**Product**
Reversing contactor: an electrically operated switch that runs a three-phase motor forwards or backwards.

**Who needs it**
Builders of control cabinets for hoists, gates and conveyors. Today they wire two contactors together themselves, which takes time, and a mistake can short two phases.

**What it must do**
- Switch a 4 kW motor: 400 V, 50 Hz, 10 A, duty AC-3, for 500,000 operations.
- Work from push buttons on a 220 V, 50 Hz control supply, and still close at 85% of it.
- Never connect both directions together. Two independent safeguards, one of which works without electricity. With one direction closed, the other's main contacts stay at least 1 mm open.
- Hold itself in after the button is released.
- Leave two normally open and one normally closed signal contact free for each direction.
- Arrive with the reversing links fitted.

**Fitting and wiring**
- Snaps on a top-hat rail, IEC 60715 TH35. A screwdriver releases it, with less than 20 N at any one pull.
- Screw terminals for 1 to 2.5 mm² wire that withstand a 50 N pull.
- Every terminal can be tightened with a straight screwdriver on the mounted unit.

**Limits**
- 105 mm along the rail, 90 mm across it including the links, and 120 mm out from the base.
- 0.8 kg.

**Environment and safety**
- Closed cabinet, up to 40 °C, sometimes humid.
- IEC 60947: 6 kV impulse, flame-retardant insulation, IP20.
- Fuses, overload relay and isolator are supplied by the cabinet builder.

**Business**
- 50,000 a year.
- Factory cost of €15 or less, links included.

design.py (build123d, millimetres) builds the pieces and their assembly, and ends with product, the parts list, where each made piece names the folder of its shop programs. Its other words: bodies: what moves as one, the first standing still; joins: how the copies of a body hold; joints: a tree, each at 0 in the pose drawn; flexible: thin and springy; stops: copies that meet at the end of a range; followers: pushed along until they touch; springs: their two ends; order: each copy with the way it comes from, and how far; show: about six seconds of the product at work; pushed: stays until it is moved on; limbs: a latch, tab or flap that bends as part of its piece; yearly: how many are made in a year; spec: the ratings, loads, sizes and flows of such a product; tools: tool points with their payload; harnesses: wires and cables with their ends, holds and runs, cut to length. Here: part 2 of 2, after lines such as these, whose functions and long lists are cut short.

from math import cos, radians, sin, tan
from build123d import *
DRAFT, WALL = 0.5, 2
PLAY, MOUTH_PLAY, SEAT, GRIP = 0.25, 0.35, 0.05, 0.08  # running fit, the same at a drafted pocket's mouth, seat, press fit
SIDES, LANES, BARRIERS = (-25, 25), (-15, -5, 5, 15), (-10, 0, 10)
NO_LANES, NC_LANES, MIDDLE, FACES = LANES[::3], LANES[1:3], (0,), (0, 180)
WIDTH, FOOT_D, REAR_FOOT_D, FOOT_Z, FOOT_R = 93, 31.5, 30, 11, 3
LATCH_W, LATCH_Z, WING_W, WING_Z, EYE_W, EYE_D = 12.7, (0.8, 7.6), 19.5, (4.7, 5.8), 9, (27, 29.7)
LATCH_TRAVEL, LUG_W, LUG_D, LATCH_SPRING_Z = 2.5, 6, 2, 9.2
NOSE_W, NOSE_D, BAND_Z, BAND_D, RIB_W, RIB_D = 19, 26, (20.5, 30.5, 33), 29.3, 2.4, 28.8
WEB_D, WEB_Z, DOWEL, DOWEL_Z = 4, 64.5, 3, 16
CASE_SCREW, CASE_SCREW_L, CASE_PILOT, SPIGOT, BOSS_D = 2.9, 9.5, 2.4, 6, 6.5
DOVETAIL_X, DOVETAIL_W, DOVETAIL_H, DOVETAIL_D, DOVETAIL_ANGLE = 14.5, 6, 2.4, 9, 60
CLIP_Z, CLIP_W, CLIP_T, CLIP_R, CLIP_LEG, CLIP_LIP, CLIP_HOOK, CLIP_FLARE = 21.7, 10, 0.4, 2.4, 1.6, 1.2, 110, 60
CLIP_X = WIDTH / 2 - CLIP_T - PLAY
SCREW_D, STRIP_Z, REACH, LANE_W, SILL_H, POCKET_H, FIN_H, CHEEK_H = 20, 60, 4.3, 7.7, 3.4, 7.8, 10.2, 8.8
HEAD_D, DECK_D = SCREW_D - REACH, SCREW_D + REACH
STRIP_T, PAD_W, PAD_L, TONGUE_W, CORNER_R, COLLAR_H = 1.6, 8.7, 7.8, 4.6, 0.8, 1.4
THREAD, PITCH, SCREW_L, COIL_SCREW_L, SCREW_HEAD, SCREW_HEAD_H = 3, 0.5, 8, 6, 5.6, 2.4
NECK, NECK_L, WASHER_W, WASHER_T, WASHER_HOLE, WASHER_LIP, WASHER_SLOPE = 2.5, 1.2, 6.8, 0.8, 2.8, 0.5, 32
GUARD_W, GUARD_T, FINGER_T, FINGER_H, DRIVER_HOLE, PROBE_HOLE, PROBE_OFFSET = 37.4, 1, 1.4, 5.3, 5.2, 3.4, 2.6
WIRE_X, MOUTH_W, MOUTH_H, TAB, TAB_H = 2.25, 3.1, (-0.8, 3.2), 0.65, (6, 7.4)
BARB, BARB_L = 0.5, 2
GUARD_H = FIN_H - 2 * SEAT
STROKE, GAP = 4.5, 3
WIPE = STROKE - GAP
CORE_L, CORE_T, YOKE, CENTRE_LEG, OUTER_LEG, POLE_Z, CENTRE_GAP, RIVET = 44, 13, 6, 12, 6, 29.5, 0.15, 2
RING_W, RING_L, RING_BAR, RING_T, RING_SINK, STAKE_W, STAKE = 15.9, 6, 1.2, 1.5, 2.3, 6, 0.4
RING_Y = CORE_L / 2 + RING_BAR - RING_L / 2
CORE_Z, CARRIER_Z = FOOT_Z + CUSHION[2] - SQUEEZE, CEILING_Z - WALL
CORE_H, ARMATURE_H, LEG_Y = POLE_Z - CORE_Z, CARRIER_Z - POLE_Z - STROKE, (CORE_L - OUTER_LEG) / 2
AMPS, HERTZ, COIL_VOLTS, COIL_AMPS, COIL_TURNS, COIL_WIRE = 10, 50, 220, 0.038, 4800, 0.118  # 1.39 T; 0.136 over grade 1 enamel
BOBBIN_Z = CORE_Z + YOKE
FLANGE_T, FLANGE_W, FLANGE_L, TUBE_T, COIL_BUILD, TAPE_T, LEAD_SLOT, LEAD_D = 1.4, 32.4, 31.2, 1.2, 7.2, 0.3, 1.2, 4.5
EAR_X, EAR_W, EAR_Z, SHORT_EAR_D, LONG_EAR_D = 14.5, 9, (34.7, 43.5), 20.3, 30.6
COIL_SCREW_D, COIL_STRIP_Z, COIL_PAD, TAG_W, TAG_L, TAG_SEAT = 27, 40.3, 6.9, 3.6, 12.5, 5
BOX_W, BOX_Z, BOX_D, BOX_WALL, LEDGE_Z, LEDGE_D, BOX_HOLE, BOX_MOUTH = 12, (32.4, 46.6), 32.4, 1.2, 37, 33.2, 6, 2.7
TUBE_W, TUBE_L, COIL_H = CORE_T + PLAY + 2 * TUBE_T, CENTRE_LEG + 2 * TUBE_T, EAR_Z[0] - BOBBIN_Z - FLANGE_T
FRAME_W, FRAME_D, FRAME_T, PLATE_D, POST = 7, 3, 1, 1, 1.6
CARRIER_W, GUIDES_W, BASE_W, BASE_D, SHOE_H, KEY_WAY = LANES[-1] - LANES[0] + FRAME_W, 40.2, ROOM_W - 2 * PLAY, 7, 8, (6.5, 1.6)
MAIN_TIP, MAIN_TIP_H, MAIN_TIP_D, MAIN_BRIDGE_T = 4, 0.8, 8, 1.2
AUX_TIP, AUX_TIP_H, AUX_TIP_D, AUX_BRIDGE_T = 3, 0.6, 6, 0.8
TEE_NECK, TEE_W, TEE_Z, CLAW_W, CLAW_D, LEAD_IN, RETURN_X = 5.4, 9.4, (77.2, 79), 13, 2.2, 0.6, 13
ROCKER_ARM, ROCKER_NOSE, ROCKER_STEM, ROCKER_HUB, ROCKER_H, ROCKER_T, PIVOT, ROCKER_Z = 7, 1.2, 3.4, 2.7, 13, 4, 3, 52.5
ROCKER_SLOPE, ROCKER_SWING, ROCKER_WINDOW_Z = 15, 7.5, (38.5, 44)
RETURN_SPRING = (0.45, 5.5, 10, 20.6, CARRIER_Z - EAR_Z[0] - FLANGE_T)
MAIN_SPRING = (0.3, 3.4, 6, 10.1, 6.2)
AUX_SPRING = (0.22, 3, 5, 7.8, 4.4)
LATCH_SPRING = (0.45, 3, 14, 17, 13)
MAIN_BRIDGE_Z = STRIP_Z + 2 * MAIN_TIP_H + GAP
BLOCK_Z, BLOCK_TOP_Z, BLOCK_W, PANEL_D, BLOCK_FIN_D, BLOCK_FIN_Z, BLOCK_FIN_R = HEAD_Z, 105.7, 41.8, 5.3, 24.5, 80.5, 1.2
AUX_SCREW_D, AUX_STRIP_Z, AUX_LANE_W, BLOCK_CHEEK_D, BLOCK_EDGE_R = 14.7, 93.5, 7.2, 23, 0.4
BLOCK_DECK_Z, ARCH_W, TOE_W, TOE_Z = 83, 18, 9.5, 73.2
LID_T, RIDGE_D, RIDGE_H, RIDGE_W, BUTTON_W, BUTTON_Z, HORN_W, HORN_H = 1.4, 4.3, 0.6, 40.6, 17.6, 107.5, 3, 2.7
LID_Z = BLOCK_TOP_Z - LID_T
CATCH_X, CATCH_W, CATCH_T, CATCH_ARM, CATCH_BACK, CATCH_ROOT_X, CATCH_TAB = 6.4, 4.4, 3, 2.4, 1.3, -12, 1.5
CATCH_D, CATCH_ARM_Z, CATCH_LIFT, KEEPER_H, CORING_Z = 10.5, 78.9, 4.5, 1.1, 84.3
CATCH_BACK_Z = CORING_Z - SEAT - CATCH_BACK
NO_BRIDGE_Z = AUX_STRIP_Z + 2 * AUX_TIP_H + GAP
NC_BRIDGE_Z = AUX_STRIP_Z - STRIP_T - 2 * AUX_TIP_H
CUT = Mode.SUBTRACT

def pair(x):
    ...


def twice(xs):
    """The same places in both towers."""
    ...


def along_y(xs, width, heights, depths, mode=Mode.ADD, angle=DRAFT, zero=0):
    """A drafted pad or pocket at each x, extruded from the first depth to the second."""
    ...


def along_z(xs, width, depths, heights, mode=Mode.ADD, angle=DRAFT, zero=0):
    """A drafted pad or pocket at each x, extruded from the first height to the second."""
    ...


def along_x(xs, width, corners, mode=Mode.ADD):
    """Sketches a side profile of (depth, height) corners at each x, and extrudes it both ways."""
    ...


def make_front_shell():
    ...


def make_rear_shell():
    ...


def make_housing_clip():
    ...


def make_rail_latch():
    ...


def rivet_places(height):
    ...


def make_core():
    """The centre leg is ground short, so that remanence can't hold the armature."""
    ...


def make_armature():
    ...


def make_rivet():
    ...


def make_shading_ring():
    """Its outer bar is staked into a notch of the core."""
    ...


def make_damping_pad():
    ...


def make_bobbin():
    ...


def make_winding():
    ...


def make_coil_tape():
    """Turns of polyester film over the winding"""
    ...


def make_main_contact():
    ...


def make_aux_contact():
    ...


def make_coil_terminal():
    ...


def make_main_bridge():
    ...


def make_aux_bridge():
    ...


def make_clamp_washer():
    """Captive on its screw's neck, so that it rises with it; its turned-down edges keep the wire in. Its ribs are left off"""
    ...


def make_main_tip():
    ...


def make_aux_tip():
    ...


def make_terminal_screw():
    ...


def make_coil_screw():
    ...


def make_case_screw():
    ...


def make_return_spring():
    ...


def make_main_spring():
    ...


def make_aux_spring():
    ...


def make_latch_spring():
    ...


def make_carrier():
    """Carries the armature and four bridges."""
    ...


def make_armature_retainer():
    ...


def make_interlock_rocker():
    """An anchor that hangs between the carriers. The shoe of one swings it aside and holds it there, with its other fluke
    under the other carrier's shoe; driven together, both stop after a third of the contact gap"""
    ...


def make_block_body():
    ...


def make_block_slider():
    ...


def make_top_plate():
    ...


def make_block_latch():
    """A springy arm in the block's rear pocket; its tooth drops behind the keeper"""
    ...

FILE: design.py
def finger_guard(lane_w, probe_holes):
    """Covers a row of four screws, whose axes stand on y = 0."""
    back, outer = SEAT - REACH, REACH + FINGER_T
    with BuildPart() as guard:
        along_z(MIDDLE, GUARD_W, (back, outer), (GUARD_H, GUARD_H + GUARD_T))
        fillet(guard.edges().group_by(Axis.Z)[-1].sort_by(Axis.Y)[0], GUARD_T / 2)
        with Locations(*[(x, 0, GUARD_H + GUARD_T) for x in LANES]):
            CounterSinkHole(DRIVER_HOLE / 2, DRIVER_HOLE / 2 + PLAY, counter_sink_angle=90)
        if probe_holes:
            with Locations(*[(x, -PROBE_OFFSET, GUARD_H) for x in BARRIERS[::2]]):
                Hole(PROBE_HOLE / 2)
        along_z(LANES, lane_w - MOUTH_PLAY, (REACH, outer), (GUARD_H, -FINGER_H))
        along_y([x + w for x in LANES for w in pair(WIRE_X)], MOUTH_W, MOUTH_H, (outer, 0), CUT, 0)
        # tabs that run in the cheeks' grooves, and barbs that drop into the barriers' notches
        along_y(pair(GUARD_W / 2), 2 * TAB, (TAB_H[0] + 3 * SEAT, TAB_H[1] - SEAT), (REACH + PLAY, outer - SEAT))
        along_x(BARRIERS, WALL, [(back, GUARD_H), (back + BARB_L - BARB, GUARD_H - BARB), (back + BARB_L, GUARD_H - BARB), (back + BARB_L, GUARD_H + PLAY)])
    return guard.part


def make_main_guard():
    return finger_guard(LANE_W, probe_holes=True)


def make_block_guard():
    return finger_guard(AUX_LANE_W, probe_holes=False)


def row_places(screw_d, strip_z):
    """Top of each strip on its screw's axis: left tower first, front row first, lanes from the left."""
    return [Pos(side + x, 0, strip_z) * Rot(0, 0, face) * Pos(0, -screw_d) for side in SIDES for face in FACES for x in LANES]


OVER = Rot(0, 180, 0)
MAIN_ROWS, AUX_ROWS = row_places(SCREW_D, STRIP_Z), row_places(AUX_SCREW_D, AUX_STRIP_Z)
COIL_ROWS = [Pos(side, 0, COIL_STRIP_Z) * Rot(0, 0, face) * Pos(EAR_X, -COIL_SCREW_D) for side in SIDES for face in FACES]
TERMINALS = MAIN_ROWS + AUX_ROWS + COIL_ROWS
AUX_FACES = [p * Pos(0, 0, -STRIP_T) * OVER if x in NC_LANES else p for p, x in zip(AUX_ROWS, LANES * 4)]
MAIN_BRIDGES = [Pos(x, 0, MAIN_BRIDGE_Z) for x in twice(LANES)]
AUX_BRIDGES = [Pos(side + x, 0, NC_BRIDGE_Z) * OVER if x in NC_LANES else Pos(side + x, 0, NO_BRIDGE_Z) for side in SIDES for x in LANES]
CORES, ARMATURES = [Pos(x, 0, CORE_Z) for x in SIDES], [Pos(x, 0, CARRIER_Z) * OVER for x in SIDES]
RIVETS = [p * Pos(CORE_T / 2, y, z) * Rot(0, 90, 0)
          for stacks, height in ((CORES, CORE_H), (ARMATURES, ARMATURE_H)) for p in stacks for y, z in rivet_places(height)]
RETURN_SPRINGS = [Pos(x, 0, EAR_Z[0] + FLANGE_T) for x in twice(pair(RETURN_X))]
MAIN_SPRINGS = [p * Pos(0, 0, MAIN_BRIDGE_T) for p in MAIN_BRIDGES]
AUX_SPRINGS = [p * Pos(0, 0, AUX_BRIDGE_T) for p in AUX_BRIDGES]
LATCH_SPRINGS = [Pos(x, -LUG_D, LATCH_SPRING_Z) * Rot(90, 0, 0) for x in SIDES]


def terminal(rows, tower, face, lane):
    """Index in TERMINALS: rows 0 are main and 1 auxiliary; face 0 is the front."""
    return len(MAIN_ROWS) * rows + len(LANES) * (2 * (tower - 1) + face) + lane - 1


# Links: net, wire, length and two ends. An end: its terminal, the side of the screw, and the (depth, height) of each bend
POWER, CONTROL, CONDUCTOR, LEAD_L = ("1.5 mm2 black", AMPS), ("1 mm2 red", COIL_AMPS), 1.5, (19, 14)
FORWARD_COIL, REVERSE_COIL = len(TERMINALS) - 4, len(TERMINALS) - 2
MOTOR_SIDE = {1: ("U", 95, [(29.5, 61), (30.5, 76)]), 2: ("V", 74, [(29.5, 61), (27.3, 76)]), 3: ("W", 48, [(29, 61), (29.5, 72)])}
LINE_SIDE = {1: ("L1", 79, [(32, 61), (32, 77)]), 2: ("L2", 63, [(37, 61)]), 3: ("L3", 75, [(31, 61), (35, 48)])}
LINKS = [  # in the order of fitting: the motor's links cover a coil screw
    # each coil is fed through a normally closed contact of the other side
    ("REV", CONTROL, 118, (terminal(1, 1, 0, 3), 1, [(26, 94), (33, 80), (37.5, 38.5)]), (REVERSE_COIL, -1, [(37, 41)])),
    ("FWD", CONTROL, 97, (terminal(1, 2, 0, 3), -1, [(26, 94), (33, 79), (40, 42.5)]), (FORWARD_COIL, 1, [(39.5, 41)])),
    *[(net, POWER, length, (terminal(0, 1, 0, pole), 1, bends), (terminal(0, 2, 0, 4 - pole), -1, bends))
      for pole, (net, length, bends) in MOTOR_SIDE.items()],
    *[(net, POWER, length, (terminal(0, 1, 1, pole), 1, bends), (terminal(0, 2, 1, pole), -1, bends))
      for pole, (net, length, bends) in LINE_SIDE.items()],
    ("HOLD", CONTROL, 75, *[(terminal(0, tower, 0, 4), side, [(30, 61), (35, 47.5)]) for tower, side in ((1, 1), (2, -1))]),
]
WIRED = [end[0] for link in LINKS for end in link[3:]]
CLAMPS = [p * Pos(0, 0, CONDUCTOR if n in WIRED else WASHER_LIP) for n, p in enumerate(TERMINALS)]

if __name__ == "__main__":
    clip, rail_latch, latch_spring, pad = make_housing_clip(), make_rail_latch(), make_latch_spring(), make_damping_pad()
    core, armature, rivet, ring = make_core(), make_armature(), make_rivet(), make_shading_ring()
    bobbin, winding, tape, coil_terminal, coil_screw = make_bobbin(), make_winding(), make_coil_tape(), make_coil_terminal(), make_coil_screw()
    carrier, retainer, return_spring = make_carrier(), make_armature_retainer(), make_return_spring()
    main_contact, main_bridge, main_tip, main_spring = make_main_contact(), make_main_bridge(), make_main_tip(), make_main_spring()
    aux_contact, aux_bridge, aux_tip, aux_spring = make_aux_contact(), make_aux_bridge(), make_aux_tip(), make_aux_spring()
    block_body, slider, top_plate, block_latch = make_block_body(), make_block_slider(), make_top_plate(), make_block_latch()
    main_guard, block_guard, washer, screw = make_main_guard(), make_block_guard(), make_clamp_washer(), make_terminal_screw()
    assembly = Compound(children=[
        Rot(0, 0, 180) * make_rear_shell(),  # Rear shell-1
        Pos(0, 0, 0) * make_front_shell(),  # Front shell-1
        Pos(0, -WEB_D, STRIP_Z) * Rot(90, 0, 0) * make_case_screw(),  # Case screw-1
        *[Rot(0, 0, face) * Pos(-CLIP_X, 0, CLIP_Z) * clip for face in FACES],  # Housing clip
        *[Pos(x, 0, 0) * rail_latch for x in SIDES],  # Rail latch
        *[p * latch_spring for p in LATCH_SPRINGS],  # Latch spring
        *[Pos(x, 0, FOOT_Z) * pad for x in SIDES],  # Damping pad
        *[p * core for p in CORES],  # Core
        *[p * armature for p in ARMATURES],  # Armature
        *[p * rivet for p in RIVETS],  # Rivet
        *[Pos(x, 0, POLE_Z - RING_SINK) * Rot(0, 0, face) * Pos(0, RING_Y) * ring for x in SIDES for face in FACES],  # Shading ring
        *[Pos(x, 0, BOBBIN_Z) * bobbin for x in SIDES],  # Bobbin
        *[Pos(x, 0, BOBBIN_Z + FLANGE_T) * winding for x in SIDES],  # Winding
        *[Pos(x, 0, BOBBIN_Z + FLANGE_T) * tape for x in SIDES],  # Coil tape
        *[p * coil_terminal for p in COIL_ROWS],  # Coil terminal
        *[p * return_spring for p in RETURN_SPRINGS],  # Return spring
        *[Pos(x, 0, CARRIER_Z) * carrier for x in SIDES],  # Carrier
        *[Pos(x, 0, CARRIER_Z - YOKE / 2) * Rot(0, 0, 90) * retainer for x in SIDES],  # Armature retainer
        Pos(0, 0, ROCKER_Z) * make_interlock_rocker(),  # Interlock rocker-1
        *[p * main_contact for p in MAIN_ROWS],  # Main contact
        *[p * main_bridge for p in MAIN_BRIDGES],  # Main bridge
        *[p * Pos(0, SCREW_D - MAIN_TIP_D) * main_tip for p in MAIN_ROWS],  # Main tip
        *[p * Pos(0, y) * OVER * main_tip for p in MAIN_BRIDGES for y in pair(MAIN_TIP_D)],  # Main tip
        *[p * main_spring for p in MAIN_SPRINGS],  # Main spring
        *[Pos(x, 0, STRIP_Z) * Rot(0, 0, face) * Pos(0, -SCREW_D) * main_guard for x in SIDES for face in FACES],  # Main guard
        *[Pos(x, 0, BLOCK_Z) * block_body for x in SIDES],  # Block body
        *[Pos(x, 0, BLOCK_Z) * slider for x in SIDES],  # Block slider
        *[Pos(x, 0, LID_Z) * top_plate for x in SIDES],  # Top plate
        *[Pos(x, CATCH_D, BLOCK_Z) * block_latch for x in SIDES],  # Block latch
        *[p * aux_contact for p in AUX_ROWS],  # Aux contact
        *[p * aux_bridge for p in AUX_BRIDGES],  # Aux bridge
        *[p * Pos(0, AUX_SCREW_D - AUX_TIP_D) * aux_tip for p in AUX_FACES],  # Aux tip
        *[p * Pos(0, y) * OVER * aux_tip for p in AUX_BRIDGES for y in pair(AUX_TIP_D)],  # Aux tip
        *[p * aux_spring for p in AUX_SPRINGS],  # Aux spring
        *[Pos(x, 0, AUX_STRIP_Z) * Rot(0, 0, face) * Pos(0, -AUX_SCREW_D) * block_guard for x in SIDES for face in FACES],  # Block guard
        *[p * washer for p in CLAMPS[:FORWARD_COIL]],  # Clamp washer
        *[p * washer for p in CLAMPS[FORWARD_COIL:]],  # Coil clamp washer
        *[p * Pos(0, 0, WASHER_T) * screw for p in CLAMPS[:FORWARD_COIL]],  # Terminal screw
        *[p * Pos(0, 0, WASHER_T) * coil_screw for p in CLAMPS[FORWARD_COIL:]],  # Coil screw
    ])


def made(name, material, finish, **more):
    return {name: {"folder": name.lower().replace(" ", "_"), "material": material, "finish": finish, **more}}


def clamp_screw(screw, washer, length):
    """Sold as one: the thread is rolled after the hardened washer is put on."""
    unit = {"bought": f"SEMS terminal screw M{THREAD}x{length}, cross recess, with captive ribbed square washer", "finish": "zinc steel"}
    return {screw: {**unit, "threads": [{"male": True, "d": THREAD, "pitch": PITCH, "from": [0, 0, -NECK_L], "to": [0, 0, -length]}]}, washer: unit}


def copies(name, group, count, skip=0):
    """The copies that belong to a tower, row or bridge, if each has so many."""
    return [f"{name}-{skip + (group - 1) * count + k + 1}" for k in range(count)]


def point(place, x=0, y=0, z=0):
    return [round(v, 2) for v in (place * Pos(x, y, z)).position]


def put(names, way, travel):
    return {"put": names, "from": way, "travel": travel}


def spring_between(name, place, sizes, foot, head):
    return {"copy": name, "from": [foot, point(place)], "to": [head, point(place, z=sizes[4])]}


UP, DOWN, FRONT, REAR, LEFT, RIGHT = [0, 0, 1], [0, 0, -1], [0, -1, 0], [0, 1, 0], [-1, 0, 0], [1, 0, 0]
TOWERS = {1: "forward", 2: "reverse"}
KINDS, FIXED = ("Main", "Aux"), len(MAIN_ROWS)
BRIDGES = [(kind, n, (n + 3) // 4) for kind in KINDS for n in range(1, len(MAIN_BRIDGES) + 1)]


def facing(kind, n):
    """1 for a normally open contact or bridge, -1 for a normally closed one."""
    return -1 if kind == "Aux" and LANES[(n - 1) % 4] in NC_LANES else 1


def load_bridges(kind, tower):
    steps = []
    for n in range(4 * tower - 3, 4 * tower + 1):
        way = facing(kind, n)
        lift = (MAIN_SPRING[4] - MAIN_BRIDGE_T if kind == "Main" else AUX_SPRING[4] - AUX_BRIDGE_T) + PLAY
        steps += [{"group": f"{kind} bridge {n}", "steps": [{"put": [f"{kind} bridge-{n}"]}, put(copies(f"{kind} tip", n, 2, FIXED), [0, 0, -way], 5)]},
                  {"put": [f"@{kind} bridge {n}"], "path": [[0, 0, way * lift], [0, -20, 0]]}]
    return steps + [put(copies(f"{kind} spring", tower, 4), FRONT, 15)]


def fit_rows(kind, tower, guard):
    steps = []
    for row, way in (2 * tower - 1, FRONT), (2 * tower, REAR):
        for n in range(4 * row - 3, 4 * row + 1):
            steps += [{"group": f"{kind} contact {n}", "steps": [{"put": [f"{kind} contact-{n}"]}, put([f"{kind} tip-{n}"], [0, 0, facing(kind, n)], 5)]},
                      put([f"@{kind} contact {n}"], way, 30),
                      put([f"{name}-{FIXED * KINDS.index(kind) + n}" for name in ("Terminal screw", "Clamp washer")], UP, 20)]
        steps += [put([f"{guard}-{row}"], way, 20)]
    return steps


def riveted(name, t, skip):
    return {"group": f"{name} {t}", "steps": [{"put": [f"{name}-{t}"]}, put(copies("Rivet", t, 4, skip), LEFT if skip else RIGHT, 20)]}


def fit_drive(t):
    coil = [{"put": [f"Bobbin-{t}"]}, put([f"Coil terminal-{2 * t - 1}"], FRONT, 20), put([f"Coil terminal-{2 * t}"], REAR, 20),
            {"put": [f"Winding-{t}"], "in_place": "wound"}, {"put": [f"Coil tape-{t}"], "in_place": "wound"},
            *[put([f"Coil screw-{n}", f"Coil clamp washer-{n}"], UP, 20) for n in (2 * t - 1, 2 * t)]]
    moving = [{"put": [f"Carrier-{t}"]}, *load_bridges("Main", t), riveted("Armature", t, len(RIVETS) // 2), put([f"@Armature {t}"], DOWN, 15),
              put([f"Armature retainer-{t}"], LEFT, 30)]
    drive = [riveted("Core", t, 0), {"put": [f"@Core {t}"]}, put(copies("Shading ring", t, 2), UP, 5), put([f"Damping pad-{t}"], DOWN, 5),
             {"group": f"coil {t}", "steps": coil}, put([f"@coil {t}"], UP, 20), put(copies("Return spring", t, 2), UP, 15),
             {"group": f"moving {t}", "steps": moving}, put([f"@moving {t}"], UP, 25)]
    return [{"group": f"drive {t}", "steps": drive}, put([f"@drive {t}"], FRONT, 40)]


def fit_block(t):
    slider = [{"put": [f"Block slider-{t}"]}, *load_bridges("Aux", t)]
    block = [{"put": [f"Block body-{t}"]}, {"group": f"slider {t}", "steps": slider}, put([f"@slider {t}"], UP, 35),
             *fit_rows("Aux", t, "Block guard"), put([f"Top plate-{t}"], UP, 15), put([f"Block latch-{t}"], DOWN, 15)]
    return [{"group": f"block {t}", "steps": block}, {"put": [f"@block {t}"], "path": [[0, FRAME_D - DOVETAIL_D, 0], [0, 0, 30]]}]


def clamped_end(n, side, bends):
    """A wire's end under its clamp washer, and the points that it is dressed along from there."""
    x, y, z = point(Pos(side * WIRE_X, 0) * TERMINALS[n], 0, -SCREW_HEAD / 2, CONDUCTOR / 2)
    strip, out = ("Main contact", "Aux contact", "Coil terminal")[n // FIXED], FRONT if y < 0 else REAR
    return {"on": f"{strip}-{n % FIXED + 1}", "by": "screw", "at": [x, y, z], "out": out}, [[x, out[1] * d, h] for d, h in bends]


def link_harness(net, wire, length, first, second):
    """Fitted and tightened before the blocks cover the main screws; an end on a block follows when that is on."""
    (a, outward), (b, inward) = clamped_end(*first), clamped_end(*second)
    if a["on"].startswith("Aux"):
        a["after"] = "@block 2"
    return {"name": f"Link {net}", "after": "Main guard-4", "ends": {"a": a, "b": b}, "wires": [[net, "a.1", "b.1", *wire]],
            "runs": [{"via": ["a", length, *outward, *inward[::-1], "b"], "dressed": True}]}


def coil_lead(n, net):
    """The start (front) or finish of a winding: sleeved, led through the flange's slot and soldered to its terminal's tag"""
    tower, face = divmod(n, 2)
    place, tag_z = Pos(SIDES[tower], 0) * Rot(0, 0, FACES[face]), COIL_STRIP_Z - STRIP_T / 2
    x = TUBE_W / 2 + (LEAD_SLOT / 2, COIL_BUILD - LEAD_SLOT / 2)[face]
    ends = {"coil": {"on": f"Winding-{tower + 1}", "by": "lead", "at": point(place, x, -LEAD_D, EAR_Z[0]), "out": UP},
            "tag": {"on": f"Coil terminal-{n + 1}", "by": "solder", "at": point(place, EAR_X, TAG_L - COIL_SCREW_D, tag_z), "out": (REAR, FRONT)[face]}}
    way = [point(place, x, -LEAD_D, tag_z - WALL), point(place, EAR_X, -2 * LEAD_D, tag_z)]
    return {"name": f"Coil lead {n + 1}", "after": f"Winding-{tower + 1}", "ends": ends,
            "runs": [{"via": ["coil", LEAD_L[face], *way, "tag"], "dressed": True}], "wires": [[net, "coil.1", "tag.1", "AWG32 PTFE white", COIL_AMPS]]}


GREY, PALE, BLACK = "#d2dae8 plastic", "#e0e3e8 plastic", "#161616 plastic"
product = {
    "name": "Reversing contactor, 10 A, with two auxiliary blocks",
    "yearly": 50000,
    "pieces": {
        **made("Rear shell", "PA6-GF30 V0", GREY), **made("Front shell", "PA6-GF30 V0", GREY),
        **made("Housing clip", "spring steel", "#d6d4bc zinc steel", flexible=True),
        **made("Rail latch", "PA6 V0", "#c8141e plastic"), **made("Latch spring", "stainless steel 304", "stainless steel"),
        **made("Damping pad", "foam", "black rubber"),  # firm silicone sponge
        **made("Core", "electrical steel M400-50A", "steel"), **made("Armature", "electrical steel M400-50A", "steel"),
        **made("Shading ring", "copper ETP", "copper", set=True),
        **made("Bobbin", "PA6-GF30 V0", "#2fa4ec plastic"), **made("Winding", "copper winding", "copper"),
        **made("Coil terminal", "brass C260", "tin"), **made("Return spring", "stainless steel 304", "stainless steel"),
        **made("Carrier", "PBT-GF30 V0", BLACK), **made("Armature retainer", "stainless spring steel 301", "stainless steel", flexible=True),
        **made("Interlock rocker", "PA6-GF30 V0", BLACK),
        **made("Main contact", "brass C260", "silver"), **made("Main bridge", "brass C260", "brass"),
        **made("Main tip", "silver contact AgNi", "silver"), **made("Main spring", "stainless steel 304", "stainless steel"),
        **made("Main guard", "PA6 V0", GREY),
        **made("Block body", "PA6-GF30 V0", PALE), **made("Block slider", "PBT-GF30 V0", BLACK),
        **made("Top plate", "PA6 V0", BLACK), **made("Block latch", "PA6 V0", BLACK),
        **made("Aux contact", "brass C260", "silver"), **made("Aux bridge", "brass C260", "brass"),
        **made("Aux tip", "silver contact AgNi", "silver"), **made("Aux spring", "stainless steel 304", "stainless steel"),
        **made("Block guard", "PA6 V0", PALE),
        **clamp_screw("Terminal screw", "Clamp washer", SCREW_L), **clamp_screw("Coil screw", "Coil clamp washer", COIL_SCREW_L),
        "Coil tape": {"bought": "self-adhesive polyester coil tape 15 x 0.06, five turns", "material": "polyester film", "finish": "yellow plastic", "flexible": True},
        "Case screw": {"bought": f"TAPPING {CASE_SCREW}x{CASE_SCREW_L}"},
        "Rivet": {"bought": f"RIVET {RIVET}x{CORE_T}"},  # named by its grip, as set
    },
    "bodies": {  # armature and slider follow their carrier with a few tenths of play
        "frame": ["Rear shell-1"], "rocker": ["Interlock rocker-1"],
        **{f"carrier {t}": [f"Carrier-{t}", f"Armature-{t}", f"Armature retainer-{t}", f"Block slider-{t}", *copies("Rivet", t, 4, len(RIVETS) // 2)]
           for t in TOWERS},
        **{f"latch {t}": [f"Rail latch-{t}"] for t in TOWERS},
        **{f"{kind} bridge {n}": [f"{kind} bridge-{n}", *copies(f"{kind} tip", n, 2, FIXED)] for kind, n, t in BRIDGES},
    },
    "joins": [
        *[[f"Housing clip-{t}", half, "snap"] for t in TOWERS for half in ("Front shell-1", "Rear shell-1")],
        *[[c, f"Core-{t}", "stake"] for t in TOWERS for c in copies("Shading ring", t, 2)],
        *[[c, f"Bobbin-{t}", "press"] for t in TOWERS for c in copies("Coil terminal", t, 2)],  # the box's wall takes a pull
        *[[f"Winding-{t}", f"Bobbin-{t}", "glue"] for t in TOWERS],  # wound on and varnished
        *[[f"{a}-{t}", f"{b}-{t}", "glue"] for a, b in (("Coil tape", "Winding"), ("Damping pad", "Core")) for t in TOWERS],  # self-adhesive
        *[[f"Armature retainer-{t}", f"Carrier-{t}", "snap"] for t in TOWERS],
        # the grooves only locate the contact strips, which their screws lock behind the sills
        *[[c, "Front shell-1" if row % 2 else "Rear shell-1", "press"] for row in range(1, 5) for c in copies("Main contact", row, 4)],
        *[[f"Main guard-{row}", "Front shell-1" if row % 2 else "Rear shell-1", "snap"] for row in range(1, 5)],
        *[[c, f"Block body-{t}", "press"] for t in TOWERS for c in copies("Aux contact", t, 8)],
        *[[c, f"Block body-{t}", "snap"] for t in TOWERS for c in (*copies("Block guard", t, 2), f"Top plate-{t}", f"Block latch-{t}")],
        *[[f"Block latch-{t}", "Rear shell-1", "snap"] for t in TOWERS],
        *[[f"{kind} tip-{n}", f"{kind} contact-{n}", "weld"] for kind in KINDS for n in range(1, FIXED + 1)],
        *[[c, f"{kind} bridge-{n}", "weld"] for kind, n, t in BRIDGES for c in copies(f"{kind} tip", n, 2, FIXED)],
    ],
    "joints": [
        *[{"name": name, "type": "slide", "on": "frame", "moves": f"carrier {t}", "at": [SIDES[t - 1], 0, STRIP_Z], "axis": DOWN, "range": [0, STROKE]}
          for t, name in TOWERS.items()],
        # a bridge's working travel; further on, its spring goes solid and stops it on its post
        *[{"name": f"{kind} wipe {n}", "type": "slide", "on": f"carrier {t}", "moves": f"{kind} bridge {n}", "at": point(p), "axis": UP, "range": [0, WIPE]}
          for (kind, n, t), p in zip(BRIDGES, MAIN_BRIDGES + AUX_BRIDGES)],
        {"name": "interlock", "type": "hinge", "on": "frame", "moves": "rocker", "at": [0, 0, ROCKER_Z], "axis": REAR, "range": pair(ROCKER_SWING)},
        *[{"name": f"release {t}", "type": "slide", "on": "frame", "moves": f"latch {t}", "at": [SIDES[t - 1], -NOSE_D, WING_Z[0]], "axis": FRONT,
           "range": [0, LATCH_TRAVEL]} for t in TOWERS],
    ],
    "limbs": [{"name": f"unlatch {t}", "of": f"Block latch-{t}", "box": [[CATCH_ROOT_X + PLAY, -1, -1], [ARCH_W, HEAD_D, CATCH_BACK_Z - PLAY - BLOCK_Z]],
               "at": [SIDES[t - 1] + CATCH_ROOT_X, CATCH_D, CATCH_ARM_Z + CATCH_ARM / 2], "axis": FRONT, "range": [0, CATCH_LIFT]} for t in TOWERS],
    "stops": [stop for t, name in TOWERS.items() for stop in (
        {"joint": name, "at": 0, "between": [f"Carrier-{t}", "Rear shell-1"]},
        {"joint": name, "at": STROKE, "between": [f"Armature-{t}", f"Core-{t}"]},
        {"joint": f"release {t}", "at": 0, "between": [f"Rail latch-{t}", "Rear shell-1"]},
        {"joint": f"release {t}", "at": LATCH_TRAVEL, "between": [f"Rail latch-{t}", "Front shell-1"]})],
    "followers": [
        *[{"joint": f"{kind} wipe {n}", "between": [f"{kind} tip-{FIXED + 2 * n - 1}", f"{kind} tip-{n + 4 * (t - 1)}"], "toward": -facing(kind, n)}
          for kind, n, t in BRIDGES],
        {"joint": "interlock", "between": ["Interlock rocker-1", "Carrier-1", "Carrier-2"], "pushed": True},
    ],
    "springs": [
        *[spring_between(f"Return spring-{n + 1}", p, RETURN_SPRING, "frame", f"carrier {n // 2 + 1}") for n, p in enumerate(RETURN_SPRINGS)],
        *[spring_between(f"{kind} spring-{n}", p, MAIN_SPRING if kind == "Main" else AUX_SPRING, f"{kind} bridge {n}", f"carrier {t}")
          for (kind, n, t), p in zip(BRIDGES, MAIN_SPRINGS + AUX_SPRINGS)],
        *[spring_between(f"Latch spring-{t}", p, LATCH_SPRING, f"latch {t}", "frame") for t, p in zip(TOWERS, LATCH_SPRINGS)],
    ],
    "order": [  # rivets are headed in place, before grinding, and screws are tightened after wiring
        {"put": ["Rear shell-1"]}, *fit_drive(1), *fit_drive(2),
        {"put": ["Interlock rocker-1"], "path": [[0, -BASE_D - ROCKER_T / 2 - PLAY, 0], [0, 0, 45]]},
        {"group": "front", "steps": [{"put": ["Front shell-1"]}, put(copies("Latch spring", 1, 2), REAR, 20), put(copies("Rail latch", 1, 2), REAR, 35)]},
        put(["@front"], FRONT, 40), put(["Housing clip-1"], LEFT, 15), put(["Housing clip-2"], RIGHT, 15), put(["Case screw-1"], FRONT, 45),
        *fit_rows("Main", 1, "Main guard"), *fit_rows("Main", 2, "Main guard"), *fit_block(1), *fit_block(2),
    ],
    "harnesses": [link_harness(*link) for link in LINKS] + [coil_lead(n, net) for n, net in enumerate(("FWD", "N", "REV", "N"))],
    "show": [*[{"move": {name: to}, "seconds": 0.8} for name in TOWERS.values() for to in (STROKE, STROKE, 0)],
             *[{"move": {f"release {t}": to for t in TOWERS}, "seconds": 0.6} for to in (LATCH_TRAVEL, 0)]],
    # "ka" holds behind the installer's 20 A fuses; the coil circuit needs its own fuse, and the motor an overload relay
    "spec": {"mates": [["Rear shell-1", "DIN foot"]], "volts": 400, "amps": AMPS, "hz": HERTZ, "ka": 1, "bil_kv": 6, "watts_lost": 3.5,
             "cooling": "AN", "ip": 20, "grams": 660, "size": [WIDTH, 2 * LEDGE_D, BLOCK_TOP_Z + HORN_H],
             "loads": [{"on": "Main contact-1", "newtons": 50, "way": FRONT, "at": point(MAIN_ROWS[0], WIRE_X)}],  # pull on a 2.5 mm2 wire, IEC 60947-1
             "swap": {"pull": UP, "grip": "Front shell-1", "release": "latch", "live": False, "tools": True}},
}
